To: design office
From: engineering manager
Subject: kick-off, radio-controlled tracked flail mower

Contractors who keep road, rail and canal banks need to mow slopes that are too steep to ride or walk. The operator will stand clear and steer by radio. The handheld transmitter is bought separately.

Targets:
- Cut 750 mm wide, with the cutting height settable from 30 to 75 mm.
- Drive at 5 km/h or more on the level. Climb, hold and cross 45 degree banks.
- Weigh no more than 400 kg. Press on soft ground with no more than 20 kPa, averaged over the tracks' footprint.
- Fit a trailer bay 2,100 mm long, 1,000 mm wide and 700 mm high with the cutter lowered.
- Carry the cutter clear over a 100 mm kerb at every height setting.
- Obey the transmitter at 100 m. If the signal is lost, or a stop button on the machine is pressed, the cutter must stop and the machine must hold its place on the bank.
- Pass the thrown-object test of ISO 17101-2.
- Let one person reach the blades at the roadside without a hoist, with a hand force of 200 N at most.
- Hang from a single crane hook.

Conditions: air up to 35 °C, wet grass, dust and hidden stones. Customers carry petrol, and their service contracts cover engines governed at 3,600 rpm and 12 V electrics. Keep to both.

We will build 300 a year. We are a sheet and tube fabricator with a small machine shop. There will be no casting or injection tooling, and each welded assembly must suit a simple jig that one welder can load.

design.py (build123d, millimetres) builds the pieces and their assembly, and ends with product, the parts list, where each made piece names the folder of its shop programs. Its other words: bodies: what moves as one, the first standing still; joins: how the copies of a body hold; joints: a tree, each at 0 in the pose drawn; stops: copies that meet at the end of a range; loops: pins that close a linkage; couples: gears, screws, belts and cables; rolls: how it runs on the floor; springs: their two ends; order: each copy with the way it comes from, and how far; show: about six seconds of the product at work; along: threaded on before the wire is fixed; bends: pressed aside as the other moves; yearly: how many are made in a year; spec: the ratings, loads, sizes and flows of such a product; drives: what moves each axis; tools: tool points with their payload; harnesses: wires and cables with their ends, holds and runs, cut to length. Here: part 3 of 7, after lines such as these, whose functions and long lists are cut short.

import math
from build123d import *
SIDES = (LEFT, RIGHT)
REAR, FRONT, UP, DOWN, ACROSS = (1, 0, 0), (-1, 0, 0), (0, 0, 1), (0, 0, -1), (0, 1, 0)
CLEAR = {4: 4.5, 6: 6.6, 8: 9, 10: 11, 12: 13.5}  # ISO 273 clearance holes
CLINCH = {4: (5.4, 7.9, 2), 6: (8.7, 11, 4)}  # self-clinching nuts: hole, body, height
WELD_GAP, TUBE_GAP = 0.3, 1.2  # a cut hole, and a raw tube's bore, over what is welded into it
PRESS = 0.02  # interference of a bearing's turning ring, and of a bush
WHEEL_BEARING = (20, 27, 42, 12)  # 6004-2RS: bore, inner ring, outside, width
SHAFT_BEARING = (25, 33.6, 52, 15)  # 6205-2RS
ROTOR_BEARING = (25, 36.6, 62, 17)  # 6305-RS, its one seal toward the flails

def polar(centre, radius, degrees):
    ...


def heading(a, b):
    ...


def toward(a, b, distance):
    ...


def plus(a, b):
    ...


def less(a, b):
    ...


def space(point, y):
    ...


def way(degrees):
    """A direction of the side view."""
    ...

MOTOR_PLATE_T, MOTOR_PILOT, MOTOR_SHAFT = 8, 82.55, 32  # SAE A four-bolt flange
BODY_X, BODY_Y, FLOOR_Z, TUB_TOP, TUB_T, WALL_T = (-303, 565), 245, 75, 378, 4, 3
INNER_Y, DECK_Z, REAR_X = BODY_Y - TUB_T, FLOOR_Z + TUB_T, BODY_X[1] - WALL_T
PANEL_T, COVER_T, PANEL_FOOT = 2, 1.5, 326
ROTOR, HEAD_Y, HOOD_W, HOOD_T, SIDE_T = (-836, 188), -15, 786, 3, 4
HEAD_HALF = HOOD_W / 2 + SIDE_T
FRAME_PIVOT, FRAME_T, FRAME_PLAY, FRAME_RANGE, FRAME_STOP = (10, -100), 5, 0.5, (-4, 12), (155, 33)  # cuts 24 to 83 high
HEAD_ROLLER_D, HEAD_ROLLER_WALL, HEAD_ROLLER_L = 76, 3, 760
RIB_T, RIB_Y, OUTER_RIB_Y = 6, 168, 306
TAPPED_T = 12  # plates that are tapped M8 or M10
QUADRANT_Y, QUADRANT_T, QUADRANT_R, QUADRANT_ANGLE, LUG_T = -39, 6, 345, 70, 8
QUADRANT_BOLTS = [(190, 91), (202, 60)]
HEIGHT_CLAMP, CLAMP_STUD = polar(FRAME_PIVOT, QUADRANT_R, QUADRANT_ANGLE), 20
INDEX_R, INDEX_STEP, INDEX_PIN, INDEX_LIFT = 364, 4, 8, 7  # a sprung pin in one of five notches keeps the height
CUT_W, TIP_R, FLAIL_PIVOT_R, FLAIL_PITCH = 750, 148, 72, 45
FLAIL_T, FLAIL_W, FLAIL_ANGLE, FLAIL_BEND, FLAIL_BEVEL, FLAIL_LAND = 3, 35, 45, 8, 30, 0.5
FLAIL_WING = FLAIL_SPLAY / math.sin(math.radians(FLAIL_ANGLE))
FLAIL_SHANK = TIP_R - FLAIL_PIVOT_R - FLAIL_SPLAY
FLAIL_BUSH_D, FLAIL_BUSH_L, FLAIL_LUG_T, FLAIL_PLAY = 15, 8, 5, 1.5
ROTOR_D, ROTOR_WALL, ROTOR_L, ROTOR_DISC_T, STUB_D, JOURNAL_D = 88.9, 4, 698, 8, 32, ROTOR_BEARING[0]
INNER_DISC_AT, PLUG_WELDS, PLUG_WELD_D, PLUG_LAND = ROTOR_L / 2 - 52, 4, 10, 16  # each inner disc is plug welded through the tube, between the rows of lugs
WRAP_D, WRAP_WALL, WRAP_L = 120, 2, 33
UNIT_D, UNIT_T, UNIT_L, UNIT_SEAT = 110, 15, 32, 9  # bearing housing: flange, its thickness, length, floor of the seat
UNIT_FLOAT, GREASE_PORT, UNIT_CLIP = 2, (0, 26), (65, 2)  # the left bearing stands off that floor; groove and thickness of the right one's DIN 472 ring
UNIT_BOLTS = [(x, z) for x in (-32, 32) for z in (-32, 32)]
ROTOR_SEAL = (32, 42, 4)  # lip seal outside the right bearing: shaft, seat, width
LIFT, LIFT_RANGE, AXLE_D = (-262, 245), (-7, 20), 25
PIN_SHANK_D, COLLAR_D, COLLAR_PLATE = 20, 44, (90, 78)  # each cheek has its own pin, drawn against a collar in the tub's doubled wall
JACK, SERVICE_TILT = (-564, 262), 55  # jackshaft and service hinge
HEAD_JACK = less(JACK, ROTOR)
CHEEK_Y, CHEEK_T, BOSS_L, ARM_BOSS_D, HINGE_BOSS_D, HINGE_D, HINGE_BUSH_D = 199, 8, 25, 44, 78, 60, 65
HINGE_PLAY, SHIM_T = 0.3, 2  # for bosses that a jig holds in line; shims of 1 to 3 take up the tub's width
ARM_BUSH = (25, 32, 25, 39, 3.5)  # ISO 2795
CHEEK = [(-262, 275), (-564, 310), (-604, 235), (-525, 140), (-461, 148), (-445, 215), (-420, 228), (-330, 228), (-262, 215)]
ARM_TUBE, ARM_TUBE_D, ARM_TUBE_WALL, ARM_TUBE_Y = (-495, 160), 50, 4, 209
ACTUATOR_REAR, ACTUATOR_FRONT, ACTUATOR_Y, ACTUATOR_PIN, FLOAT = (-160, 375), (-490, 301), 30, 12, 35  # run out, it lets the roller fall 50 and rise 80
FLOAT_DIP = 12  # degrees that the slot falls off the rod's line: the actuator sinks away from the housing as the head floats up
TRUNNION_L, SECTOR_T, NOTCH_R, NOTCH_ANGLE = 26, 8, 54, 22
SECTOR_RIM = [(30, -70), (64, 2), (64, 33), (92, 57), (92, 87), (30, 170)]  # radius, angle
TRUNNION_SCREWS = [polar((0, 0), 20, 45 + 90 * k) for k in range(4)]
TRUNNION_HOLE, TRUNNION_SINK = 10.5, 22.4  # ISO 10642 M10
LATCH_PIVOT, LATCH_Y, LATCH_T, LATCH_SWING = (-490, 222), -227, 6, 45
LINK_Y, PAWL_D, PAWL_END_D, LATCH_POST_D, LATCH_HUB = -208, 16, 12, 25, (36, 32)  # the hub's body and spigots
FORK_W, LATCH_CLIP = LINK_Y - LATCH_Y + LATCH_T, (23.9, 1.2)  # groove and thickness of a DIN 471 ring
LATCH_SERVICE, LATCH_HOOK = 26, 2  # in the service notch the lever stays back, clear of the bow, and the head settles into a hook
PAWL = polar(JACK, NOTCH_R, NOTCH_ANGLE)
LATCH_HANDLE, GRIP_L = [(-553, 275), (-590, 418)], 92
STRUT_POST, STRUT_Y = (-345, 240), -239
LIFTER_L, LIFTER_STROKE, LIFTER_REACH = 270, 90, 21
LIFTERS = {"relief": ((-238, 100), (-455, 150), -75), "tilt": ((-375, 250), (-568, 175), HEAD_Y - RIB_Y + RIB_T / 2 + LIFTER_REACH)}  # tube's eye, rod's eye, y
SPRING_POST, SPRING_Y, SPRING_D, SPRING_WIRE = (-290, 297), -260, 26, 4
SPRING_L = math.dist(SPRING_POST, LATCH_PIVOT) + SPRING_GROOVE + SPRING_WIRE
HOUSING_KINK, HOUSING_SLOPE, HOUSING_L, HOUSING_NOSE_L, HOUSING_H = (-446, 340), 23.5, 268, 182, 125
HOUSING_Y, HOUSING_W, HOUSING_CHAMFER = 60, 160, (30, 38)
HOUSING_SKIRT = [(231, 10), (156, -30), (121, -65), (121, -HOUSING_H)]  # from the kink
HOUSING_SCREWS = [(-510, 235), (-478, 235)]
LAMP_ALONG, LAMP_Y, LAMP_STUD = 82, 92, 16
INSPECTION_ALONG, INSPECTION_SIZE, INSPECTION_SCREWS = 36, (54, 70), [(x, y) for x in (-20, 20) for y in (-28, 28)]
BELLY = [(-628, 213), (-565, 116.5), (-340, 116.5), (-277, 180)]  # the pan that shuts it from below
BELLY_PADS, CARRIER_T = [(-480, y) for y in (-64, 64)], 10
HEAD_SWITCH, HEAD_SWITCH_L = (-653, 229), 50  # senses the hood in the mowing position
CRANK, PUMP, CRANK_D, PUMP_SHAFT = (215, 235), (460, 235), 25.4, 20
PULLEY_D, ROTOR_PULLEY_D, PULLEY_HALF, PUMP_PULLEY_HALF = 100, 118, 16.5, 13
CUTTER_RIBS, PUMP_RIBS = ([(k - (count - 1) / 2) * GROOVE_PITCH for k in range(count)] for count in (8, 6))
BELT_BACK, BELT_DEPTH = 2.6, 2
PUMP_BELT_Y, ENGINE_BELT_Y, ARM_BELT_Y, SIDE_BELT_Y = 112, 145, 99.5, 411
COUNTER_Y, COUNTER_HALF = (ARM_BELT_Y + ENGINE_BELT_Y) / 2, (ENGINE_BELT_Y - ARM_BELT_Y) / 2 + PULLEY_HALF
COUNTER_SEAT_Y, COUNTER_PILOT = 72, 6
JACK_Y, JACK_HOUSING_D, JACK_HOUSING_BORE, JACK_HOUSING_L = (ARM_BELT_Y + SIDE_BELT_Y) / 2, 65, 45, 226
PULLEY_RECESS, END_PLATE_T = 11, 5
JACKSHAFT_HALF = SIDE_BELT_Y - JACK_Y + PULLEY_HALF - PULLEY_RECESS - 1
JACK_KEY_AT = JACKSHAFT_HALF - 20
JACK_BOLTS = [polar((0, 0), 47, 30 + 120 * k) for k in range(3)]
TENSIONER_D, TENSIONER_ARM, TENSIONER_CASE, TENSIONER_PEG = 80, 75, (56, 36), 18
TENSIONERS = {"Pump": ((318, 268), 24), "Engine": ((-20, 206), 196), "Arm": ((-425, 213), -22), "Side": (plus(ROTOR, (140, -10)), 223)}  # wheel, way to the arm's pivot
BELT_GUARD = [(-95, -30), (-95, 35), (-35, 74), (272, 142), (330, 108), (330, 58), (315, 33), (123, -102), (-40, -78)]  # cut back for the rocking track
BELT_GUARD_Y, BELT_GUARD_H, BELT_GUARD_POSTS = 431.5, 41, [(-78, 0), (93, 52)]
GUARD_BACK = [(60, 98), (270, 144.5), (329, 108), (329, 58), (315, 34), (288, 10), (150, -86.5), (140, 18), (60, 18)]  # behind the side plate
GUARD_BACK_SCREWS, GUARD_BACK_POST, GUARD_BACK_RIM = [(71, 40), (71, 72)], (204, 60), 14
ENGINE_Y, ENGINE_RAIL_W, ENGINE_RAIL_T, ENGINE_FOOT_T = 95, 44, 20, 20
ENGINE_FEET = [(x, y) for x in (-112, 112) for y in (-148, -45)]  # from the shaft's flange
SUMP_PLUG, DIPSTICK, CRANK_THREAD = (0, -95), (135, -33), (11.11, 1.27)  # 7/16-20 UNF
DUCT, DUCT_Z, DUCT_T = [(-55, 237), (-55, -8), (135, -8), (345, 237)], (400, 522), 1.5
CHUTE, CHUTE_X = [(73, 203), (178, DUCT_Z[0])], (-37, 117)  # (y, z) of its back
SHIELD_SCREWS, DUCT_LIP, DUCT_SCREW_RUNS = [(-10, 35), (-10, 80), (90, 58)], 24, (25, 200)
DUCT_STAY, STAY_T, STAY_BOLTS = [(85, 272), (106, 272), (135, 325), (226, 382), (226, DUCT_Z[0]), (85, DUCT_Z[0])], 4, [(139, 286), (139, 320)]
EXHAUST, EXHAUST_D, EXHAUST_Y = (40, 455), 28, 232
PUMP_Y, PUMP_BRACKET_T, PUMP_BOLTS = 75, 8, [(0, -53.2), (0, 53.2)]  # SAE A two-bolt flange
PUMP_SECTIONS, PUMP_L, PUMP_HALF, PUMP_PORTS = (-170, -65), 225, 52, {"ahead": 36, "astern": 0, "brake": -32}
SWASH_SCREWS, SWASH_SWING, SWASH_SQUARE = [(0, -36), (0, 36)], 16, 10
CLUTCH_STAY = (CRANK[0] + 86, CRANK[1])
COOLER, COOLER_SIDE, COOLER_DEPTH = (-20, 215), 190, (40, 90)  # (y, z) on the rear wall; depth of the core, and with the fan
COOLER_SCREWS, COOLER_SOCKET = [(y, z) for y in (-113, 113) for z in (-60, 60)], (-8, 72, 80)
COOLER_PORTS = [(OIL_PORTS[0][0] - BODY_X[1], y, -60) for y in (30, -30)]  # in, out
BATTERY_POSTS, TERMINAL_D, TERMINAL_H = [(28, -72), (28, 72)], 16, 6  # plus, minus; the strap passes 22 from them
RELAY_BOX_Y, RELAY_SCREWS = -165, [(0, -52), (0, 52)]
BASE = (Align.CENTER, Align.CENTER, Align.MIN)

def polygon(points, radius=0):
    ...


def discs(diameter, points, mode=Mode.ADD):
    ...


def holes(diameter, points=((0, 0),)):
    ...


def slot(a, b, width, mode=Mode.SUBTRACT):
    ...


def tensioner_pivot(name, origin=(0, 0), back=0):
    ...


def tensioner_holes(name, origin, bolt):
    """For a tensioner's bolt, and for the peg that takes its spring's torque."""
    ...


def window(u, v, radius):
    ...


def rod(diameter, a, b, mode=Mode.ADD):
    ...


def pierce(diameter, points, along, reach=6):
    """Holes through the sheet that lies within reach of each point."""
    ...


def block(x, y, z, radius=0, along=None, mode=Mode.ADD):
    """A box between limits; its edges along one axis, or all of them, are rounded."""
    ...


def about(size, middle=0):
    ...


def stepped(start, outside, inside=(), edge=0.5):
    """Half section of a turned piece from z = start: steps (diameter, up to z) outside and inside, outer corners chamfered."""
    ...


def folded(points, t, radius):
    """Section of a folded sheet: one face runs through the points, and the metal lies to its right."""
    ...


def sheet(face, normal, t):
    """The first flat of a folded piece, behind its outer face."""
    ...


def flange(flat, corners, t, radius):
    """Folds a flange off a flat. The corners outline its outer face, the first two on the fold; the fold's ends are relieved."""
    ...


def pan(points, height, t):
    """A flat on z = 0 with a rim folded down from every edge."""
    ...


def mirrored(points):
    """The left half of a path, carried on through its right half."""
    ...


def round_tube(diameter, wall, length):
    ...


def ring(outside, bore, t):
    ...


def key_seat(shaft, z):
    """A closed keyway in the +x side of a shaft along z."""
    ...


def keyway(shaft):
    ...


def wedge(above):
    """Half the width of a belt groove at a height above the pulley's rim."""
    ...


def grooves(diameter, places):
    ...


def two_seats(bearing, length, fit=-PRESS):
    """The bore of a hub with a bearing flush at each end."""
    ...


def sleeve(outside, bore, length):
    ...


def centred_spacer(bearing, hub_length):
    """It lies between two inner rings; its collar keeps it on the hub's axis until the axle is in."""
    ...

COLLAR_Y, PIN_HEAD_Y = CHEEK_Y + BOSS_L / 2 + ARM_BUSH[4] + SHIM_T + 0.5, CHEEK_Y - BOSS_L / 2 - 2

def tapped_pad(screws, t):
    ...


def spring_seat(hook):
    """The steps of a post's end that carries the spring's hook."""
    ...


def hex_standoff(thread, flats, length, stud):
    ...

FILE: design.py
def make_height_quadrant():
    def arc(radius, first, last):
        return Edge.make_three_point_arc(*(polar(FRAME_PIVOT, radius, QUADRANT_ANGLE - a) for a in (first, (first + last) / 2, last)))

    low, high = FRAME_RANGE
    post = [polar(FRAME_PIVOT, QUADRANT_R, QUADRANT_ANGLE - high - 2), (229, 147), *QUADRANT_BOLTS]
    with BuildPart() as quadrant:
        with BuildSketch():
            SlotArc(arc(QUADRANT_R + 6, low - 1.5, high + 2), 40)
            for a, b, width in zip(post, post[1:], (24, 26, 28)):
                slot(a, b, width, Mode.ADD)
            SlotArc(arc(QUADRANT_R, low, high), 10.4, mode=Mode.SUBTRACT)
            for setting in range(low, high + 1, INDEX_STEP):
                slot(*(polar(FRAME_PIVOT, radius, QUADRANT_ANGLE - setting) for radius in (INDEX_R - 1, INDEX_R + 20)), INDEX_PIN + 0.4)
            holes(CLEAR[10], QUADRANT_BOLTS)
        extrude(amount=QUADRANT_T / 2, both=True)
    return quadrant.part


def make_index_plunger():
    with BuildPart() as body:
        with BuildSketch():
            RegularPolygon(8.5, 6, major_radius=False)
        extrude(amount=16)
        rod(12, (0, 0, 0), (0, 0, 1 - TAPPED_T))
        pierce(INDEX_PIN + 0.1, [(0, 0)], (0, 0, 1), 20)
    return body.part


def make_index_pin():
    with BuildPart() as pin:
        revolve(stepped(-TAPPED_T - QUADRANT_T + 0.2, [(INDEX_PIN, 16), (14, 24), (25, 34)], edge=0.8), Axis.Z)
    return pin.part


def make_clamping_lever():
    with BuildPart() as lever:
        revolve(stepped(-CLAMP_STUD, [(10, 0), (19, 10), (25, 34)], edge=1), Axis.Z)
        with BuildSketch(Plane.XY.offset(22)):
            add(polygon([(0, -10), (66, -6), (66, 6), (0, 10)], [0, 5, 5, 0]))
        extrude(amount=10)
    return lever.part


def make_head_roller():
    return round_tube(HEAD_ROLLER_D, HEAD_ROLLER_WALL, HEAD_ROLLER_L)


ROLLER_END_RIM = 4
ROLLER_STUB_L = HEAD_HALF + FRAME_PLAY - HEAD_ROLLER_L / 2 - ROLLER_END_RIM
GUARD_STANDOFF_L = BELT_GUARD_Y - COVER_T - HEAD_Y - HEAD_HALF
BACK_POST_L = GUARD_STANDOFF_L - RIB_T - COVER_T


def make_head_roller_end():
    _, _, seat, width = WHEEL_BEARING
    with BuildPart() as end:
        outside = [(HEAD_ROLLER_D - 2 * HEAD_ROLLER_WALL - WELD_GAP, 0), (HEAD_ROLLER_D - 2, ROLLER_END_RIM)]
        revolve(stepped(-14, outside, [(seat - 6, ROLLER_END_RIM - width), (seat - PRESS, ROLLER_END_RIM)]), Axis.Z)
    return end.part


def make_head_roller_stub():
    bore, inner, _, width = WHEEL_BEARING
    with BuildPart() as stub:
        revolve(stepped(-width, [(bore - 0.01, 0), (inner - 1, ROLLER_STUB_L)], [(10, ROLLER_STUB_L)]), Axis.Z)
    return stub.part


def make_belt_guard():
    with BuildPart() as guard:
        pan([(x, -z) for x, z in BELT_GUARD], BELT_GUARD_H, COVER_T)
        pierce(CLEAR[6], [(x, -z) for x, z in (*BELT_GUARD_POSTS, GUARD_BACK_POST)], (0, 0, 1))
    return guard.part


def make_guard_back():
    with BuildPart() as back:
        plate = sheet(polygon(GUARD_BACK), (0, 0, 1), COVER_T)
        for a, b in (GUARD_BACK[0:2], GUARD_BACK[5:7]):
            a, b = toward(a, b, 3), toward(b, a, 3)
            flange(plate, [a, b, (*b, -GUARD_BACK_RIM), (*a, -GUARD_BACK_RIM)], COVER_T, COVER_T)
        for diameter, points in ((48, [HEAD_JACK]), (14, BELT_GUARD_POSTS[1:]), (CLEAR[6], GUARD_BACK_SCREWS)):
            pierce(diameter, points, (0, 0, 1))
    return back.part


def make_guard_pad():
    return tapped_pad(GUARD_BACK_SCREWS, RIB_T)


def make_guard_standoff():
    return hex_standoff(6, 10, GUARD_STANDOFF_L, 8)


def make_back_post():
    with BuildPart() as post:
        revolve(stepped(0, [(14, BACK_POST_L)], [(0, BACK_POST_L - 20), (6, BACK_POST_L)]), Axis.Z)
    return post.part


def make_grease_nipple():
    with BuildPart() as nipple:
        with BuildSketch():
            RegularPolygon(3.5, 6, major_radius=False)
        extrude(amount=3)
        revolve(stepped(-5.5, [(6, 1), (4.5, 6.5), (6.5, 10.5)], edge=0.9), Axis.Z)
    return nipple.part


def make_grease_line():
    with BuildPart() as line:  # leads out from under the belt guard to the right bearing's nipple
        revolve(stepped(-5.5, [(6, 0), (9, 12)]), Axis.Z)
        rod(5, (0, 0, 8), (66, 0, 8))
        rod(7, (66, 0, 8), (76, 0, 8))
    return line.part


# Rotor

JOURNAL_FIT, ROTOR_SPACER_L = JOURNAL_D + 0.01, 10.5  # k5, for the bearing
STUB_SHOULDER = HOOD_W / 2 - UNIT_SEAT - ROTOR_BEARING[3]  # from the head's middle
ROTOR_PULLEY_AT = SIDE_BELT_Y - HEAD_Y - STUB_SHOULDER
ROTOR_KEY_AT, ROTOR_STUB_END = ROTOR_PULLEY_AT - 14, ROTOR_PULLEY_AT + PULLEY_HALF - PULLEY_RECESS - 1
PLUG_HOLES = [(Vector(0, 0, s * (INNER_DISC_AT + ROTOR_DISC_T / 2)), Vector(polar((0, 0), 1, (k + 0.5) * 360 / PLUG_WELDS)))
              for s in SIDES for k in range(PLUG_WELDS)]  # point of the axis, way out


def make_rotor_tube():
    blank = round_tube(ROTOR_D, ROTOR_WALL, ROTOR_L)
    with BuildPart() as tube:
        add(blank)
        for centre, out in PLUG_HOLES:
            pierce(PLUG_WELD_D, [centre + out * ROTOR_D / 2], out)
    return tube.part


def make_rotor_end_disc():
    return ring(WRAP_D, STUB_D + 0.2, ROTOR_DISC_T)


def make_rotor_inner_disc():
    """Its rim clears the raw tube. A land under each plug weld centres the stub, and is dressed where the bore is tight."""
    bore = ROTOR_D - 2 * ROTOR_WALL
    with BuildPart() as disc:
        with BuildSketch():
            with PolarLocations(bore / 2, PLUG_WELDS, start_angle=180 / PLUG_WELDS):
                Rectangle(PLUG_LAND, PLUG_LAND)
            Circle((bore - WELD_GAP) / 2, mode=Mode.INTERSECT)
            Circle((bore - TUBE_GAP) / 2)
            holes(STUB_D + 0.2)
        extrude(amount=ROTOR_DISC_T)
    return disc.part


def make_wrap_ring():
    return round_tube(WRAP_D, WRAP_WALL, WRAP_L)


def make_rotor_stub():
    with BuildPart() as stub:
        revolve(stepped(-76, [(STUB_D, 0), (JOURNAL_FIT, ROTOR_BEARING[3] + 1)]), Axis.Z)
    return stub.part


def make_rotor_drive_stub():
    end = ROTOR_STUB_END
    with BuildPart() as stub:
        revolve(stepped(-76, [(STUB_D, 0), (JOURNAL_FIT, end)], [(0, end - 32), (10, end)]), Axis.Z)
        key_seat(JOURNAL_D, ROTOR_KEY_AT)
    return stub.part


def make_flail_lug():
    with BuildPart() as lug:
        with BuildSketch():
            add(polygon([(-40, -22), (15, -14), (15, 14), (-40, 22)], [0, 12, 12, 0]))
            holes(ROTOR_D, [(-FLAIL_PIVOT_R, 0)])
            holes(10.3)
        extrude(amount=FLAIL_LUG_T)
    return lug.part


def make_flail_bush():
    return sleeve(FLAIL_BUSH_D, 10.3, FLAIL_BUSH_L)


FLAIL_EYE = Plane(space(polar((0, 0), FLAIL_SHANK, 180 - FLAIL_ANGLE), 0), x_dir=way(-FLAIL_ANGLE), z_dir=way(90 - FLAIL_ANGLE))
FLAIL_EDGE = FLAIL_W / 2 + FLAIL_LAND / math.tan(math.radians(FLAIL_BEVEL))  # where each bevel meets the wing's underside
FLAIL_EDGE_START = 8


def make_flail(sharp=True):
    """Half of a Y-flail. Its wing lies on z = 0 and cuts with both edges, so that it can be turned round."""
    section = folded([(FLAIL_WING, 0), (0, 0), polar((0, 0), FLAIL_SHANK, 180 - FLAIL_ANGLE)], FLAIL_T, FLAIL_BEND)
    with BuildPart() as flail:
        extrude(Plane.XZ * section, amount=FLAIL_W / 2, both=True)
        with BuildSketch(FLAIL_EYE):
            Circle(FLAIL_W / 2)
        extrude(amount=FLAIL_T)
        pierce(FLAIL_BUSH_D + FLAIL_PLAY, [FLAIL_EYE.origin], FLAIL_EYE.z_dir)
        for s in SIDES if sharp else ():
            inward, up = polar((0, 0), 10, FLAIL_BEVEL)
            bevel = [(FLAIL_EDGE_START, s * y, z) for y, z in ((FLAIL_EDGE, 0), (FLAIL_EDGE - inward, up), (FLAIL_EDGE, up))]
            extrude(polygon(bevel), amount=FLAIL_WING, dir=(1, 0, 0), mode=Mode.SUBTRACT)
    return flail.part


UNIT_GROOVE = (UNIT_SEAT + ROTOR_BEARING[3], UNIT_SEAT + ROTOR_BEARING[3] + UNIT_CLIP[1] + 0.15)


def make_rotor_bearing_housing():
    """Grease enters the room behind the bearing, passes its balls and leaves under its seal. The seat is H7, so that the left ring can slide."""
    with BuildPart() as housing:
        bore = [(ROTOR_SEAL[1], ROTOR_SEAL[2]), (36, UNIT_SEAT - 3), (56, UNIT_SEAT), (ROTOR_BEARING[2] + PRESS, UNIT_L)]
        revolve(stepped(0, [(UNIT_D, UNIT_T), (76, UNIT_L)], bore), Axis.Z)
        pierce(10, UNIT_BOLTS, (0, 0, 1), UNIT_T)
        pierce(6, [GREASE_PORT], (0, 0, 1), UNIT_SEAT)
        rod(UNIT_CLIP[0], *((0, 0, z) for z in UNIT_GROOVE), Mode.SUBTRACT)
    return housing.part


def make_bearing_circlip():
    with BuildPart() as clip:
        with BuildSketch():
            Circle(UNIT_CLIP[0] / 2)
            holes(55)
            window((0, 40), about(12), 0)
        extrude(amount=UNIT_CLIP[1])
    return clip.part


def make_rotor_spacer():
    """Hardened and plunge-ground: the seal's lip runs on it."""
    with BuildPart() as spacer:
        revolve(stepped(0, [(ROTOR_SEAL[0], ROTOR_SPACER_L)], [(JOURNAL_D + 0.1, ROTOR_SPACER_L)]), Axis.Z)
    return spacer.part


def make_rotor_seal():
    shaft, seat, width = ROTOR_SEAL
    with BuildPart() as seal:  # its lip points toward the grease
        revolve(stepped(0, [(seat + 0.1, width)], [(shaft + 2, 2), (shaft, width)], 0.3), Axis.Z)
        revolve(stepped(1.5, [(seat - 3, width + 1)], [(shaft + 3.5, width + 1)], 0.3), Axis.Z, mode=Mode.SUBTRACT)
    return seal.part


# Belt drives

def keyed_pulley(diameter, ribs, shaft, hub_d, hub_end):
    """Grooves about z = 0; the hub reaches down to the shoulder that it is drawn against."""
    bore = [(shaft, PULLEY_HALF - PULLEY_RECESS), (40, PULLEY_HALF)] if ribs == CUTTER_RIBS else [(shaft, PUMP_PULLEY_HALF)]
    half = bore[-1][1]
    with BuildPart() as pulley:
        revolve(stepped(-hub_end, [(hub_d, -half), (diameter, half)], bore), Axis.Z)
        grooves(diameter, ribs)
        keyway(shaft)
    return pulley.part


def make_rotor_pulley():
    return keyed_pulley(ROTOR_PULLEY_D, CUTTER_RIBS, JOURNAL_D, 40, ROTOR_PULLEY_AT - ROTOR_BEARING[3] - ROTOR_SPACER_L)


def make_jackshaft_pulley():
    return keyed_pulley(PULLEY_D, CUTTER_RIBS, AXLE_D, 42, SIDE_BELT_Y - JACK_Y - JACK_HOUSING_L / 2 - 3)


def make_crank_pulley():
    return keyed_pulley(PULLEY_D, PUMP_RIBS, CRANK_D, 42, PUMP_BELT_Y - ENGINE_Y - 2)


def make_pump_pulley():
    return keyed_pulley(PULLEY_D, PUMP_RIBS, PUMP_SHAFT, 36, 18)


def make_counter_pulley():
    with BuildPart() as pulley:
        revolve(stepped(-COUNTER_HALF, [(PULLEY_D, COUNTER_HALF)], two_seats(SHAFT_BEARING, 2 * COUNTER_HALF)), Axis.Z)
        grooves(PULLEY_D, [y - COUNTER_Y + z for y in (ARM_BELT_Y, ENGINE_BELT_Y) for z in CUTTER_RIBS])
    return pulley.part


def make_small_end_plate():
    return ring(26, 8.4, END_PLATE_T)


def make_large_end_plate():
    return ring(34, 11.5, END_PLATE_T)


def make_counter_spacer():
    return centred_spacer(SHAFT_BEARING, 2 * COUNTER_HALF)


def make_pulley_spacer():
    return sleeve(33, 25.2, WALL_T)


SPACER_TUBE = (33, 3.5)


def make_jackshaft_spacer():
    return round_tube(*SPACER_TUBE, JACK_HOUSING_L - 2 * SHAFT_BEARING[3])


SHAFT_TAP_DEPTH, SHAFT_LEAD, LIFT_PIN_D = 34, 0.5, AXLE_D - 0.03
LIFT_PIN_END, COUNTER_AXLE_END = BODY_Y - 0.5 - PIN_HEAD_Y, COUNTER_Y + COUNTER_HALF - 0.5 - COUNTER_SEAT_Y


def ground_shaft(diameter, half, thread):
    revolve(stepped(-half, [(diameter, half)], edge=SHAFT_LEAD), Axis.Z)
    pierce(thread, [(0, 0, -half), (0, 0, half)], (0, 0, 1), SHAFT_TAP_DEPTH)


def make_lift_pin():
    end = LIFT_PIN_END
    with BuildPart() as pin:
        revolve(stepped(-3, [(40, 0), (LIFT_PIN_D, COLLAR_Y - PIN_HEAD_Y), (PIN_SHANK_D, end)], [(0, end - 28), (12, end)], 0.3), Axis.Z)
    return pin.part

def make_counter_axle(drilled=True):
    shoulder = COUNTER_Y - COUNTER_HALF - COUNTER_SEAT_Y
    with BuildPart() as axle:
        revolve(stepped(-COUNTER_PILOT, [(AXLE_D, 0), (50, shoulder - 3), (SHAFT_BEARING[1] - 0.6, shoulder), (AXLE_D - 0.01, COUNTER_AXLE_END)]), Axis.Z)
        for d, z in ((12, -COUNTER_PILOT), (10, COUNTER_AXLE_END)) if drilled else ():
            pierce(d, [(0, 0, z)], (0, 0, 1), SHAFT_TAP_DEPTH)
    return axle.part


def make_jackshaft():
    with BuildPart() as shaft:
        ground_shaft(JOURNAL_FIT, JACKSHAFT_HALF, 10)
        for z in about(2 * JACK_KEY_AT):
            key_seat(AXLE_D, z)
    return shaft.part


def make_jackshaft_housing():
    journal_end = CHEEK_Y + BOSS_L / 2 + 4 - JACK_Y
    with BuildPart() as housing:  # its inner end is the right pin of the service hinge
        seats = two_seats(SHAFT_BEARING, JACK_HOUSING_L, fit=PRESS)  # H7: the standing rings slide in
        seats[1] = (JACK_HOUSING_BORE, seats[1][1])
        revolve(stepped(-JACK_HOUSING_L / 2, [(HINGE_D - HINGE_PLAY, journal_end), (JACK_HOUSING_D, JACK_HOUSING_L / 2)], seats), Axis.Z)
    return housing.part


def make_jackshaft_flange():
    with BuildPart() as plate:
        with BuildSketch():
            add(polygon([toward((0, 0), p, 84) for p in JACK_BOLTS], 24))
            holes(JACK_HOUSING_D + WELD_GAP)
            holes(CLEAR[8], JACK_BOLTS)
        extrude(amount=RIB_T / 2, both=True)
    return plate.part


def belt(wheels, ribs):
    """A ribbed belt anticlockwise round wheels (centre, radius), from the first; a negative radius runs on its back."""
    wheels = [(less(centre, wheels[0][0]), radius) for centre, radius in wheels]
    leaving = [heading(a, b) - 90 + math.degrees(math.asin((ra - rb) / math.dist(a, b))) for (a, ra), (b, rb) in zip(wheels, wheels[1:] + wheels[:1])]
    edges = []
    for k, (centre, radius) in enumerate(wheels):
        come, go = leaving[k - 1], leaving[k]
        wrap = (go - come) % 360 - (360 if radius < 0 else 0)
        edges.append(Edge.make_line(polar(*wheels[k - 1], come), polar(centre, radius, come)))
        edges.append(Edge.make_three_point_arc(*(polar(centre, radius, come + wrap * f) for f in (0, 0.5, 1))))
    top = 0.3
    section = [(h, z + s * wedge(h)) for z in ribs for h, s in ((top, -1), (-BELT_DEPTH, -1), (-BELT_DEPTH, 1), (top, 1))]
    section += [(BELT_BACK, section[-1][1]), (BELT_BACK, section[0][1])]
    with BuildPart() as loop:
        sweep(polygon([(*polar(wheels[-1][0], wheels[-1][1] + h, leaving[-1]), z) for h, z in section]), Wire(edges))
    return loop.part


def back_idler(name):
    return (TENSIONERS[name][0], -TENSIONER_D / 2 - BELT_BACK)


def make_pump_belt():
    return belt([(CRANK, PULLEY_D / 2), (PUMP, PULLEY_D / 2), back_idler("Pump")], PUMP_RIBS)


def make_engine_belt():
    return belt([(LIFT, PULLEY_D / 2), back_idler("Engine"), (CRANK, PULLEY_D / 2)], CUTTER_RIBS)


def make_arm_belt():
    return belt([(JACK, PULLEY_D / 2), back_idler("Arm"), (LIFT, PULLEY_D / 2)], CUTTER_RIBS)


def make_side_belt():
    return belt([(ROTOR, ROTOR_PULLEY_D / 2), back_idler("Side"), (JACK, PULLEY_D / 2)], CUTTER_RIBS)


TENSIONER_REACH = SIDE_BELT_Y - HEAD_Y - HEAD_HALF  # from the plate that carries it to the belt's middle


def make_tensioner_hub():
    """Spring case, arm and the wheel's hub."""
    (diameter, height), foot = TENSIONER_CASE, -TENSIONER_REACH
    with BuildPart() as hub:
        with BuildSketch(Plane.XY.offset(foot + 8)):
            slot((0, 0), (TENSIONER_ARM, 0), 36, Mode.ADD)
        extrude(amount=4.5)
        rod(24, (0, 0, foot + 10), (0, 0, 12))
        rod(diameter, (TENSIONER_ARM, 0, foot), (TENSIONER_ARM, 0, foot + height))
        rod(8, (TENSIONER_ARM - TENSIONER_PEG, 0, foot), (TENSIONER_ARM - TENSIONER_PEG, 0, foot - 4))
        pierce(10.2, [(TENSIONER_ARM, 0)], (0, 0, 1), height)
    return hub.part


def make_tensioner_wheel():
    with BuildPart() as wheel:
        revolve(stepped(-16, [(TENSIONER_D, 16)], [(72, -11), (24.1, 11), (72, 16)], 1), Axis.Z)
    return wheel.part


# Lift arm; its pieces are measured from the lift axis

def on_arm(*points):
    return [less(p, LIFT) for p in points]


def make_arm_cheek():
    with BuildPart() as cheek:
        with BuildSketch():
            add(polygon(on_arm(*CHEEK)))
            for centre, outside, bore in ((LIFT, 64, ARM_BOSS_D), (JACK, 100, HINGE_BOSS_D), (ARM_TUBE, 76, ARM_TUBE_D)):
                discs(outside, on_arm(centre))
                holes(bore + WELD_GAP, on_arm(centre))
            holes(LATCH_POST_D + WELD_GAP, on_arm(LATCH_PIVOT))
            holes(10 + WELD_GAP, on_arm(STRUT_POST, LIFTERS["tilt"][0]))
        extrude(amount=CHEEK_T / 2, both=True)
    return cheek.part


def make_arm_tube():
    return round_tube(ARM_TUBE_D, ARM_TUBE_WALL, 2 * ARM_TUBE_Y)


def make_arm_tube_cap():
    return ring(ARM_TUBE_D - 2, 3, PANEL_T)  # vented for welding


def make_arm_shim():
    return ring(35, AXLE_D + 0.1, SHIM_T)


def make_arm_boss():
    return sleeve(ARM_BOSS_D, ARM_BUSH[1] - PRESS, BOSS_L)


def make_hinge_boss():
    return sleeve(HINGE_BOSS_D, HINGE_BUSH_D - PRESS, BOSS_L)


def make_hinge_bush():
    return ring(HINGE_BUSH_D, HINGE_D, BOSS_L)


def make_lift_lever():
    tube, pin, slack = on_arm(ARM_TUBE, ACTUATOR_FRONT, polar(ACTUATOR_FRONT, FLOAT, heading(ACTUATOR_REAR, ACTUATOR_FRONT) + FLOAT_DIP))
    with BuildPart() as lever:
        with BuildSketch():
            add(polygon([plus(tube, (-36, 0)), plus(tube, (36, 0)), plus(pin, (14, 0)), plus(slack, (-14, 0))]))
            discs(76, [tube])
            slot(pin, slack, 30, Mode.ADD)
            slot(pin, slack, ACTUATOR_PIN + 0.2)  # lets the head float over bumps
            holes(ARM_TUBE_D + WELD_GAP, [tube])
        extrude(amount=LUG_T / 2, both=True)
    return lever.part


BELLY_PAD_Z = BELLY[1][1] + COVER_T


def bracket_outline(*rear):
    """A plate on the arm's tube, with the belt housing screwed to its top and the belly pan under its foot."""
    foot, (front, back) = BELLY_PAD_Z + LUG_T, HOUSING_SCREWS
    add(polygon(on_arm(plus(back, (13, 13)), plus(front, (-13, 13)), (ARM_TUBE[0] - 40, foot), (ARM_TUBE[0] + 55, foot), *rear), 5))
    holes(ARM_TUBE_D + WELD_GAP, on_arm(ARM_TUBE))
    holes(6, on_arm(front, back))


def make_housing_bracket():
    with BuildPart() as bracket:
        with BuildSketch():
            bracket_outline()
        extrude(amount=RIB_T / 2, both=True)
    return bracket.part


def make_tensioner_carrier():
    pivot = tensioner_pivot("Arm")
    with BuildPart() as carrier:
        with BuildSketch():
            bracket_outline(plus(pivot, (22, -22)), plus(pivot, (22, 24)), plus(pivot, (-40, 24)), plus(ARM_TUBE, (35, 35)))
            tensioner_holes("Arm", LIFT, 10)
        extrude(amount=CARRIER_T / 2, both=True)
    return carrier.part


def make_belly_pan():
    half, (nose, front, rear, lip) = HOUSING_W / 2, BELLY
    wall = [plus(front, (4, 0)), plus(rear, (-4, 0)), plus(toward(rear, lip, 12), (-1, 1)), plus(lip, (-3, 0)), (-318, nose[1]), nose, toward(front, nose, 10)]
    with BuildPart() as belly:
        floor = sheet(polygon(mirrored([tuple(space(p, -half)) for p in (front, rear)])), DOWN, COVER_T)
        for fold, edge in ((front, nose), (rear, lip)):
            flange(floor, [space(fold, 3.5 - half), space(fold, half - 3.5), space(edge, half - 3.5), space(edge, 3.5 - half)], COVER_T, COVER_T)
        for s in SIDES:
            flange(floor, [space(p, s * half) for p in wall], COVER_T, COVER_T)
        block(about(ARM_TUBE_D + 16, ARM_TUBE[0] + 2), about(2 * HOUSING_W), (ARM_TUBE[1] - 30, 300), 30, Axis.Y, Mode.SUBTRACT)
        pierce(8, [(x + run, y, front[1]) for x, y in BELLY_PADS for _, run in RELAY_SCREWS], UP)
        pierce(8, [(x, 0, front[1]) for x in (front[0] + 15, rear[0] - 15)], UP)  # drains
    return belly.part


def housing_channel(ridge, eaves, skirt):
    """A top with two chamfers and two walls, from the side view of its ridge, of its eaves, and of the walls' free edge."""
    half, top_half = HOUSING_W / 2, HOUSING_W / 2 - HOUSING_CHAMFER[0]
    top = sheet(polygon(mirrored([tuple(space(p, -top_half)) for p in ridge])), way(heading(*ridge) + 90), COVER_T)
    for s in SIDES:
        facet = flange(top, [space(p, s * top_half) for p in ridge] + [space(p, s * half) for p in eaves[::-1]], COVER_T, COVER_T)
        flange(facet, [space(p, s * half) for p in eaves + skirt], COVER_T, COVER_T)


def housing_mitre(depth, slope, gap):
    """A point of the seam between the housing's two lengths, moved along one of them by the weld's gap."""
    return polar((depth * math.tan(math.radians(HOUSING_SLOPE / 2)), -depth), gap, slope)


INSPECTION_PLANE = Plane(space(polar((0, 0), INSPECTION_ALONG, HOUSING_SLOPE), 0), way(HOUSING_SLOPE), way(HOUSING_SLOPE + 90))


def make_inspection_cover():
    with BuildPart() as cover:
        with BuildSketch():
            RectangleRounded(*INSPECTION_SIZE, 4)
            holes(CLEAR[4], INSPECTION_SCREWS)
        extrude(amount=COVER_T)
    return cover.part


def make_belt_housing():
    end = polar((0, 0), HOUSING_L, HOUSING_SLOPE)
    ridge, eaves, foot = (housing_mitre(depth, HOUSING_SLOPE, gap) for depth, gap in ((0, 0), (HOUSING_CHAMFER[1], 0.2), (HOUSING_H, 0)))
    with BuildPart() as housing:
        housing_channel([ridge, end], [eaves, polar(polar(end, -6, HOUSING_SLOPE), HOUSING_CHAMFER[1], HOUSING_SLOPE - 90)], HOUSING_SKIRT + [foot])
        pierce(CLEAR[10], [space(polar((0, 0), LAMP_ALONG, HOUSING_SLOPE), LAMP_Y - HOUSING_Y)], way(HOUSING_SLOPE + 90), 3)
        with BuildSketch(INSPECTION_PLANE):
            RectangleRounded(*less(INSPECTION_SIZE, (26, 26)), 5)  # to look at the belt
            discs(CLINCH[4][0], INSPECTION_SCREWS)
        extrude(amount=2 * COVER_T, both=True, mode=Mode.SUBTRACT)
    return housing.part


def make_housing_nose():
    front, (x, z) = -HOUSING_NOSE_L, less(JACK, HOUSING_KINK)
    ridge, eaves, foot = (housing_mitre(depth, 0, -gap) for depth, gap in ((0, 0), (HOUSING_CHAMFER[1], 0.2), (HOUSING_H, 0)))
    with BuildPart() as nose:
        housing_channel([(front, 0), ridge], [(front, eaves[1]), eaves], [foot, (front, foot[1])])
        pierce(CLEAR[6], [space(less(p, HOUSING_KINK), 0) for p in HOUSING_SCREWS], (0, 1, 0), HOUSING_W)
        block(about(50, x), about(10, HOUSING_W / 2), (z - 100, z + 25), 20, Axis.Y, Mode.SUBTRACT)  # over the pulley's hub
    return nose.part


def make_housing_end():
    half, (across, down) = HOUSING_W / 2, HOUSING_CHAMFER
    with BuildPart() as end:
        with BuildSketch(Plane.YZ):
            add(polygon([(-half, -HOUSING_H), (half, -HOUSING_H), (half, -down), (half - across, 0), (across - half, 0), (-half, -down)], 3))
            holes(12.4, [(0, HEAD_SWITCH[1] - HOUSING_KINK[1])])
        extrude(amount=-COVER_T)
    return end.part


def make_head_switch():
    with BuildPart() as switch:
        revolve(stepped(0, [(12, HEAD_SWITCH_L)]), Axis.Z)
    return switch.part


def make_head_switch_nut():
    with BuildPart() as nut:
        with BuildSketch():
            RegularPolygon(8.5, 6, major_radius=False)
            holes(12)
        extrude(amount=4)
    return nut.part


def make_work_lamp():
    with BuildPart() as case:
        block((-28, 18), about(62), (9, 60), 4)
        block((-28, -26), about(52), (14, 55), 3, Axis.X, Mode.SUBTRACT)  # lens
        for y in range(-20, 21, 10):
            extrude(polygon([(17, y, 18), (40, y, 30), (40, y, 48), (17, y, 56)]), amount=2, both=True)  # fins
    with BuildPart() as lamp:
        add(case.part, rotation=(0, HOUSING_SLOPE, 0))
        rod(26, (0, 0, 0), (0, 0, 18))
        rod(10, (0, 0, 0), (0, 0, -LAMP_STUD))  # stud with its socket
    return lamp.part


def make_lift_actuator():
    with BuildPart() as actuator:
        with BuildSketch(Plane.YZ.offset(22)):
            slot((0, 0), (46, 0), 52, Mode.ADD)
        extrude(amount=45)  # gearbox
        block((-14, 23), about(28), about(28), 8, Axis.Z)
        block((-15, 20), about(30), about(LUG_T + 0.4), mode=Mode.SUBTRACT)
        rod(34, (67, 0, 0), (228, 0, 0))
        rod(42, (67, 46, 0), (159, 46, 0))  # motor
        rod(25.2, (67, 0, 0), (228, 0, 0), Mode.SUBTRACT)
        block(about(26, 45), about(22, 12), (-34, -25), 3, Axis.Z)  # Deutsch DT socket
        pierce(ACTUATOR_PIN + 0.2, [(0, 0)], (0, 0, 1), 20)
    return actuator.part


def make_lift_actuator_rod():
    with BuildPart() as ram:
        rod(25, (-200, 0, 0), (-FLOAT - 20, 0, 0))
        block((-FLOAT - 26, 14), about(26), about(28), 8, Axis.Z)
        block((-FLOAT - 20, 15), about(30), about(LUG_T + 0.4), mode=Mode.SUBTRACT)
        pierce(ACTUATOR_PIN + 0.2, [(0, 0)], (0, 0, 1), 20)
    return ram.part


def clip_groove(diameter, groove, at_z, width, end):
    """The steps of a pin's end with the groove of a DIN 6799 or DIN 471 clip."""
    return [(diameter, at_z), (groove, at_z + width), (diameter, end)]


def make_actuator_pin():
    with BuildPart() as pin:
        revolve(stepped(-3, [(17, 0), *clip_groove(ACTUATOR_PIN, 9, 28.3, 1.15, 33)], edge=0.3), Axis.Z)
    return pin.part


def make_hinge_trunnion():
    with BuildPart() as trunnion:
        revolve(stepped(0, [(HINGE_D - HINGE_PLAY, TRUNNION_L)]), Axis.Z)
        pierce(TRUNNION_HOLE, TRUNNION_SCREWS, (0, 0, 1), TRUNNION_L)
    return trunnion.part


def pawl_on_sector(swing, tilt):
    """Where the pawl lies on the sector, with the lever swung back and the head tilted by so much."""
    pawl = polar(LATCH_PIVOT, math.dist(LATCH_PIVOT, PAWL), heading(LATCH_PIVOT, PAWL) - swing)
    return polar((0, 0), math.dist(JACK, pawl), heading(JACK, pawl) + tilt)


def make_latch_sector():
    """The pawl rides its rim from the mowing notch to the service notch, and leaves the hook there only when the head is lifted."""
    with BuildPart() as sector:
        with BuildSketch():
            add(polygon([polar((0, 0), *corner) for corner in SECTOR_RIM], 4))
            Circle(HINGE_BOSS_D / 2 - 2)
            for seated, tilt in ((0, 0), (LATCH_SERVICE, SERVICE_TILT)):
                SlotArc(Edge.make_three_point_arc(*(pawl_on_sector(seated + swing, tilt) for swing in (0.5, 10, 20))), PAWL_D + 1.2, mode=Mode.SUBTRACT)
            slot(*(pawl_on_sector(LATCH_SERVICE, SERVICE_TILT - back) for back in (0, LATCH_HOOK)), PAWL_D + 0.6)
        extrude(amount=SECTOR_T / 2, both=True)
        with Locations(*[(*p, SECTOR_T / 2) for p in TRUNNION_SCREWS]):
            CounterSinkHole(TRUNNION_HOLE / 2, TRUNNION_SINK / 2, counter_sink_angle=90)
    return sector.part


def make_latch_lever():
    pawl, root, tip = (less(p, LATCH_PIVOT) for p in (PAWL, *LATCH_HANDLE))
    lean = heading(root, tip)
    with BuildPart() as lever:
        with BuildSketch():
            add(polygon([(0, -20), (22, 4), plus(pawl, (14, 17)), polar(polar(root, 24, lean), 10, lean - 90), polar(tip, 10, lean - 90), polar(tip, 10, lean + 90),
                         polar(polar(root, -20, lean), 10, lean + 90)], [12, 12, 12, 6, 0, 0, 15]))
            Circle(24)
            holes(LATCH_HUB[1] + 0.2)
            holes(PAWL_D + 0.2, [pawl])
        extrude(amount=LATCH_T / 2, both=True)
    return lever.part


def make_latch_link():
    pawl = less(PAWL, LATCH_PIVOT)
    with BuildPart() as link:
        with BuildSketch():
            slot((0, 0), pawl, 25, Mode.ADD)
            Circle(24)
            holes(LATCH_HUB[1] + 0.2)
            holes(PAWL_END_D + 0.2, [pawl])
        extrude(amount=LATCH_T / 2, both=True)
    return link.part


def make_latch_hub():
    body, spigot = LATCH_HUB
    with BuildPart() as hub:
        revolve(stepped(0, [(spigot, LATCH_T), (body, FORK_W - LATCH_T), (spigot, FORK_W)], [(LATCH_POST_D + 0.2, FORK_W)]), Axis.Z)
    return hub.part


def make_latch_clip():
    with BuildPart() as clip:
        with BuildSketch():
            Circle(15.5)
            holes(LATCH_CLIP[0])
            window((0, 20), about(4), 0)
        extrude(amount=LATCH_CLIP[1])
    return clip.part


def make_lever_grip():
    with BuildPart() as grip:
        block((4 - GRIP_L, 4), about(28), about(12), 4)
        block((-GRIP_L, 0), about(19.4), about(LATCH_T - 0.2), mode=Mode.SUBTRACT)
    return grip.part


STRUT_EYE_T, STRUT_PIN = 5, 8


def strut_pin(reach, length, spigot=((10, 0),), collar=16):
    """A pin that carries a gas spring's eye so far off the plate into which its spigot is welded."""
    seat = reach - STRUT_EYE_T / 2 - 0.2
    with BuildPart() as pin:
        revolve(stepped(-length, [*spigot, (collar, seat), *clip_groove(STRUT_PIN, 6, seat + STRUT_EYE_T + 0.4, 0.75, seat + 9)], edge=0.2), Axis.Z)
    return pin.part


def make_pawl_pin():
    return strut_pin(LATCH_Y - LATCH_T / 2 - STRUT_Y, FORK_W, [(PAWL_END_D, LATCH_T - FORK_W), (PAWL_D, 0)], 20)


def make_strut_post():
    return strut_pin(-CHEEK_Y - CHEEK_T / 2 - STRUT_Y, CHEEK_T)


def make_lifter_pin():
    return strut_pin(LIFTER_REACH, RIB_T)


def make_floor_lug():
    foot = DECK_Z - LIFTERS["relief"][0][1]
    with BuildPart() as lug:
        with BuildSketch():
            add(polygon([(-40, foot), (40, foot), (14, 16), (-14, 16)], [0, 0, 10, 10]))
            holes(10 + WELD_GAP)
        extrude(amount=LUG_T)
    return lug.part


def make_arm_lug():
    reach = math.dist(ARM_TUBE, LIFTERS["relief"][1])
    with BuildPart() as lug:
        with BuildSketch():
            add(polygon([(reach, -24), (reach, 24), (-16, 15), (-16, -15)], [0, 0, 10, 10]))
            holes(ARM_TUBE_D, [(reach, 0)])
            holes(10 + WELD_GAP)
        extrude(amount=LUG_T)
    return lug.part


def make_latch_post():
    seat, hook = (-y - CHEEK_Y - CHEEK_T / 2 for y in (LINK_Y + LATCH_T / 2 + 0.2, SPRING_Y))
    clip = seat + FORK_W + 0.4
    with BuildPart() as post:  # it stands proud of the cheek's inside, for a fillet weld all round
        steps = [(LATCH_POST_D, 0), (34, seat), *clip_groove(LATCH_POST_D, LATCH_CLIP[0], clip, LATCH_CLIP[1] + 0.1, clip + 5), *spring_seat(hook)]
        revolve(stepped(-CHEEK_T - 4, steps, edge=0.2), Axis.Z)
    return post.part


def strut_eye():
    block((-8, 14), about(15), about(STRUT_EYE_T), 6, Axis.Z)
    pierce(STRUT_PIN + 0.1, [(0, 0)], (0, 0, 1))


def make_gas_spring_tube(diameter, ram, length):
    with BuildPart() as tube:
        strut_eye()
        rod(diameter, (12, 0, 0), (length, 0, 0))
        rod(ram + 0.1, (20, 0, 0), (length, 0, 0), Mode.SUBTRACT)
    return tube.part


def make_gas_spring_rod(diameter, length):
    with BuildPart() as ram:
        strut_eye()
        rod(diameter, (12, 0, 0), (length, 0, 0))
    return ram.part


def make_relief_spring():
    hook = (SPRING_D - SPRING_WIRE) / 2
    with BuildPart() as spring:
        revolve(stepped(1.6 * hook, [(SPRING_D, SPRING_L - 1.6 * hook)], [(SPRING_D - 2 * SPRING_WIRE, SPRING_L - 1.6 * hook)]), Axis.Z)
        with Locations((0, 0, hook), (0, 0, SPRING_L - hook)):
            Torus(hook, SPRING_WIRE / 2, rotation=(90, 0, 0))
        block(about(2 * SPRING_D), about(2 * SPRING_D), (0, SPRING_L), mode=Mode.INTERSECT)  # its length ends at the middle of the hooks' wire
    return spring.part


# Engine, measured from the middle of its shaft's flange; hydraulics; supply

CYLINDER = Plane((0, -95, 0), x_dir=(0, 1, 0), z_dir=way(155))
ENGINE_SOLE = DECK_Z + ENGINE_RAIL_T - CRANK[1]
EXHAUST_PORT, HOSE_GUIDE, VENT_INLET = (-185, -45), (-5, -75, 146), (-93, -145, 205)


def make_engine_block():
    with BuildPart() as engine:
        block(about(190), (-180, -10), (ENGINE_SOLE + 8, 105), 30, Axis.Y)  # crankcase
        block(about(260), (-166, -27), (ENGINE_SOLE, ENGINE_SOLE + ENGINE_FOOT_T), 10, Axis.Z)
        pierce(10, [(*p, ENGINE_SOLE) for p in ENGINE_FEET], (0, 0, 1), ENGINE_FOOT_T)
        rod(20, (*SUMP_PLUG, ENGINE_SOLE), (*SUMP_PLUG, ENGINE_SOLE - 14))
        rod(146, (0, -10, 0), (0, 0, 0))
        with Locations(CYLINDER.location):
            Cylinder(52, 200, align=BASE)
            with Locations(*[(0, 0, 122 + 10 * k) for k in range(8)]):
                Box(132, 128, 3)  # fins
            with Locations((0, 0, 220)):
                Box(126, 118, 42)  # head
            with Locations((0, 0, 255)):
                Box(100, 84, 30)  # valve cover
        rod(36, (*EXHAUST_PORT, 130), (*EXHAUST_PORT, 170))
        rod(40, (-185, -145, 130), (-185, -145, 170))  # throttle body with its motor and the injector
        rod(72, (95, -180, 92), (95, -50, 92))  # starter
        rod(38, (80, -170, 140), (80, -100, 140))  # its solenoid
        block((0, 50), (-150, -105), (100, 130), 4, Axis.Z)
        rod(20, (80, DIPSTICK[1], -60), (*DIPSTICK, -35))
        rod(22, (*DIPSTICK, -50), (*DIPSTICK, 315))  # oil filler and dipstick, under the hatch
        block(about(36, HOSE_GUIDE[0]), about(8, HOSE_GUIDE[1]), (100, HOSE_GUIDE[2]))  # bridge for the fuel hose
        block(about(30, HOSE_GUIDE[0]), about(8, HOSE_GUIDE[1]), (105, HOSE_GUIDE[2] - 3), mode=Mode.SUBTRACT)
        rod(30.1, (0, -40, 0), (0, 0, 0), Mode.SUBTRACT)
        rod(TERMINAL_D, STARTER_POST, Vector(STARTER_POST) - Vector(ACROSS) * TERMINAL_H)
        pierce(6, [STARTER_POST], (0, 1, 0), 14)
        pierce(6, [EARTH_POST], (0, 0, 1), 14)
        pierce(8, STAY_BOSSES, (0, 1, 0), 16)
    return engine.part


STARTER_POST, EARTH_POST = (80, TERMINAL_H - 100, 140), (-30, -105, 105)
STAY_BOSSES = [space(less(p, CRANK), DUCT_STAY[0][0] - ENGINE_Y) for p in STAY_BOLTS]  # accessory holes in the crankcase cover


def make_engine_covers():
    engine, mouth = make_engine_block(), CHUTE[0][0] - 1
    with BuildPart() as covers:
        add(CYLINDER * Pos(-85, -66, 70) * Solid.make_box(85 + mouth, 132, 173))  # cowl round the cylinder
        add(CYLINDER * Pos(-85, -64.5, 60) * Solid.make_box(83.5 + mouth, 129, 181.5), mode=Mode.SUBTRACT)
        block((-300, CHUTE_X[1] - CRANK[0] - DUCT_T), about(3, mouth - ENGINE_Y), (-100, 200), mode=Mode.SUBTRACT)
        add(engine, mode=Mode.SUBTRACT)
        with BuildSketch(Plane.XZ.offset(180)):
            Circle(128)
            Rectangle(215, 150, rotation=155, align=(Align.MIN, Align.CENTER))
        extrude(amount=70)  # fan housing
        fillet(covers.faces().sort_by(Axis.Y)[0].edges(), 12)
        rod(170, (0, -250, 0), (0, -264, 0))
        with Locations(Plane.XZ.offset(264).location), PolarLocations(56, 16):
            Box(42, 8, 16, mode=Mode.SUBTRACT)  # air inlet
        block((-255, -105), (-228, -112), (170, 272), 16)  # air cleaner
        rod(6, VENT_INLET, Vector(VENT_INLET) - Vector(REAR) * 14)
        block((-200, -150), (-220, -185), (120, 180))
    return covers.part


SHIELD_BOSSES, SHIELD_SEAT = [less(p, (CRANK[0], ENGINE_Y)) for p in SHIELD_SCREWS], DUCT_Z[1] - DUCT_T - CRANK[1]


def make_engine_silencer():
    x, z = less(EXHAUST, CRANK)
    with BuildPart() as silencer:
        block((-260, -90), (-95, 20), (170, 272), 22)
        for boss in SHIELD_BOSSES:
            rod(16, (*boss, 270), (*boss, SHIELD_SEAT))
        pierce(6, [(*boss, SHIELD_SEAT) for boss in SHIELD_BOSSES], (0, 0, 1), 12)
        rod(EXHAUST_D, (x, 20, z), (x, EXHAUST_Y - ENGINE_Y, z))
        rod(EXHAUST_D - 3, (x, 0, z), (x, EXHAUST_Y - ENGINE_Y, z), Mode.SUBTRACT)
    return silencer.part


CLUTCH_HUB = (PUMP_BELT_Y + PUMP_PULLEY_HALF - ENGINE_BELT_Y, 56)  # its ends, from the middle of its pulley
CRANK_KEY_AT, CRANK_END = 42, 88.5
PUMP_KEY_AT, PUMP_SHAFT_END = 34, PUMP_BELT_Y - PUMP_Y + PUMP_PULLEY_HALF - 1


def make_crankshaft():
    end = CRANK_END
    with BuildPart() as shaft:  # SAE J609 1 inch keyed shaft
        revolve(stepped(-40, [(30, 2), (CRANK_D - 0.02, end)], [(0, end - 26), (CRANK_THREAD[0], end)]), Axis.Z)
        key_seat(CRANK_D, CRANK_KEY_AT)
    return shaft.part


CLUTCH_BOLT_L = 44.5


def make_clutch_bolt():
    with BuildPart() as bolt:
        with BuildSketch():
            RegularPolygon(15.9 / 2, 6, major_radius=False)
        extrude(amount=7)
        rod(CRANK_THREAD[0], (0, 0, 0), (0, 0, -CLUTCH_BOLT_L))
    return bolt.part


def make_clutch_rotor():
    with BuildPart() as rotor:
        outside = [(42, -PULLEY_HALF), (PULLEY_D, PULLEY_HALF), (136, 35), (40, 54.1), (48, CLUTCH_HUB[1])]
        revolve(stepped(CLUTCH_HUB[0], outside, [(CRANK_D, CLUTCH_HUB[1])]), Axis.Z)
        grooves(PULLEY_D, CUTTER_RIBS)
        keyway(CRANK_D)
    return rotor.part


def make_clutch_coil():
    stay = less(CLUTCH_STAY, CRANK)
    with BuildPart() as coil:
        revolve(stepped(35.2, [(130, 54)], [(40.1, 54)], 1), Axis.Z)
        block((50, stay[0] + 17), about(30), (50, 54), 6, Axis.Z)  # torque tab
        block(about(22, stay[0]), about(10), about(10, 52), 4.5, Axis.Z, Mode.SUBTRACT)
        block(about(18), (-78, -60), (36, 54), 3, Axis.Y)  # Deutsch DT socket
    return coil.part


def make_tandem_pump():
    with BuildPart() as pump:
        with BuildSketch(Plane.XZ):
            Circle(48)
            slot(*PUMP_BOLTS, 28, Mode.ADD)
        extrude(amount=18)
        rod(MOTOR_PILOT, (0, 6, 0), (0, -PUMP_L, 0))
        for y in PUMP_SECTIONS:
            block(about(2 * PUMP_HALF), about(92, y), about(2 * PUMP_HALF), 12, Axis.Y)
            block((-44, 51), about(30, y), (-106, -40), 4, Axis.Z)  # G 3/8 ports and brake port
            block((PUMP_HALF, 92), about(28, y), (-14, 14), 4, Axis.Z)  # suction or drain port
        rod(30, (-40, sum(PUMP_SECTIONS) / 2, 0), (-78, sum(PUMP_SECTIONS) / 2, 0))  # brake release valve
        rod(20, (0, -PUMP_L, 0), (0, -PUMP_L - 12, 0))  # filter spigot
        rod(25.1, (0, 6, 0), (0, -30, 0), Mode.SUBTRACT)
        pierce(10, [space(p, 0) for p in PUMP_BOLTS], (0, 1, 0), 18)
        pierce(6, [(x, y + section, PUMP_HALF) for section in PUMP_SECTIONS for x, y in SWASH_SCREWS], (0, 0, 1), 12)
        pierce(15.1, [(0, section, PUMP_HALF) for section in PUMP_SECTIONS], (0, 0, 1), 24)
    return pump.part


def make_swash_trunnion():
    with BuildPart() as trunnion:
        rod(15, (0, 0, -24), (0, 0, 1))
        block(about(SWASH_SQUARE), about(SWASH_SQUARE), (0, 14))
    return trunnion.part


def make_pump_shaft():
    middle, end = PUMP_BELT_Y - PUMP_Y, PUMP_SHAFT_END
    with BuildPart() as shaft:
        revolve(stepped(-30, [(25, middle - 18), (PUMP_SHAFT - 0.02, end)], [(0, end - 22), (8, end)]), Axis.Z)
        key_seat(PUMP_SHAFT, PUMP_KEY_AT)
    return shaft.part


def make_swash_actuator():
    with BuildPart() as actuator:
        block(about(40), about(88), (0, 4), 8, Axis.Z)
        block(about(70), about(54), (0, 48), 6, Axis.Z)
        block((-43, -35), about(28), about(22, 28), 3, Axis.X)  # Deutsch DT socket
        pierce(CLEAR[6], SWASH_SCREWS, (0, 0, 1))
        pierce(22.1, [(0, 0)], (0, 0, 1), 30)
    return actuator.part


def make_swash_actuator_hub():
    with BuildPart() as hub:
        rod(22, (0, 0, 1), (0, 0, 30))
        block(about(SWASH_SQUARE + 0.05), about(SWASH_SQUARE + 0.05), (0, 16), mode=Mode.SUBTRACT)
    return hub.part


def make_oil_filter():
    with BuildPart() as can:
        Cylinder(38, 68, align=BASE)
        fillet(can.edges().sort_by(Axis.Z)[-1], 10)
        pierce(20, [(0, 0)], (0, 0, 1), 14)
    return can.part


def make_oil_cooler():
    (core, deep), half = COOLER_DEPTH, COOLER_SIDE / 2
    with BuildPart() as cooler:
        block((0, core), about(COOLER_SIDE), about(COOLER_SIDE), 4, Axis.X)
        block((0, WALL_T), about(2 * COOLER_SCREWS[-1][0] + 18), about(150), 6, Axis.X)
        pierce(CLEAR[6], [(0, *p) for p in COOLER_SCREWS], REAR)
        rod(172, (core, 0, 0), (deep, 0, 0))  # fan, behind its guard
        with Locations(Plane.YZ.offset(deep).location), PolarLocations(58, 20):
            Box(44, 7, 20, mode=Mode.SUBTRACT)
        for x, y, z in COOLER_PORTS:  # elbows
            block((x - 10, 0), about(20, y), (z - 28, z - 8), 4, Axis.X)
            rod(12, (x, y, z - 8), (x, y, z))
        block((COOLER_SOCKET[0], 0), about(18, COOLER_SOCKET[1]), about(18, COOLER_SOCKET[2]), 3, Axis.X)  # Deutsch DT socket
        rod(16, (core, half - 14, 14 - half), (core + 8, half - 14, 14 - half))  # plug that drains the tank too
    return cooler.part
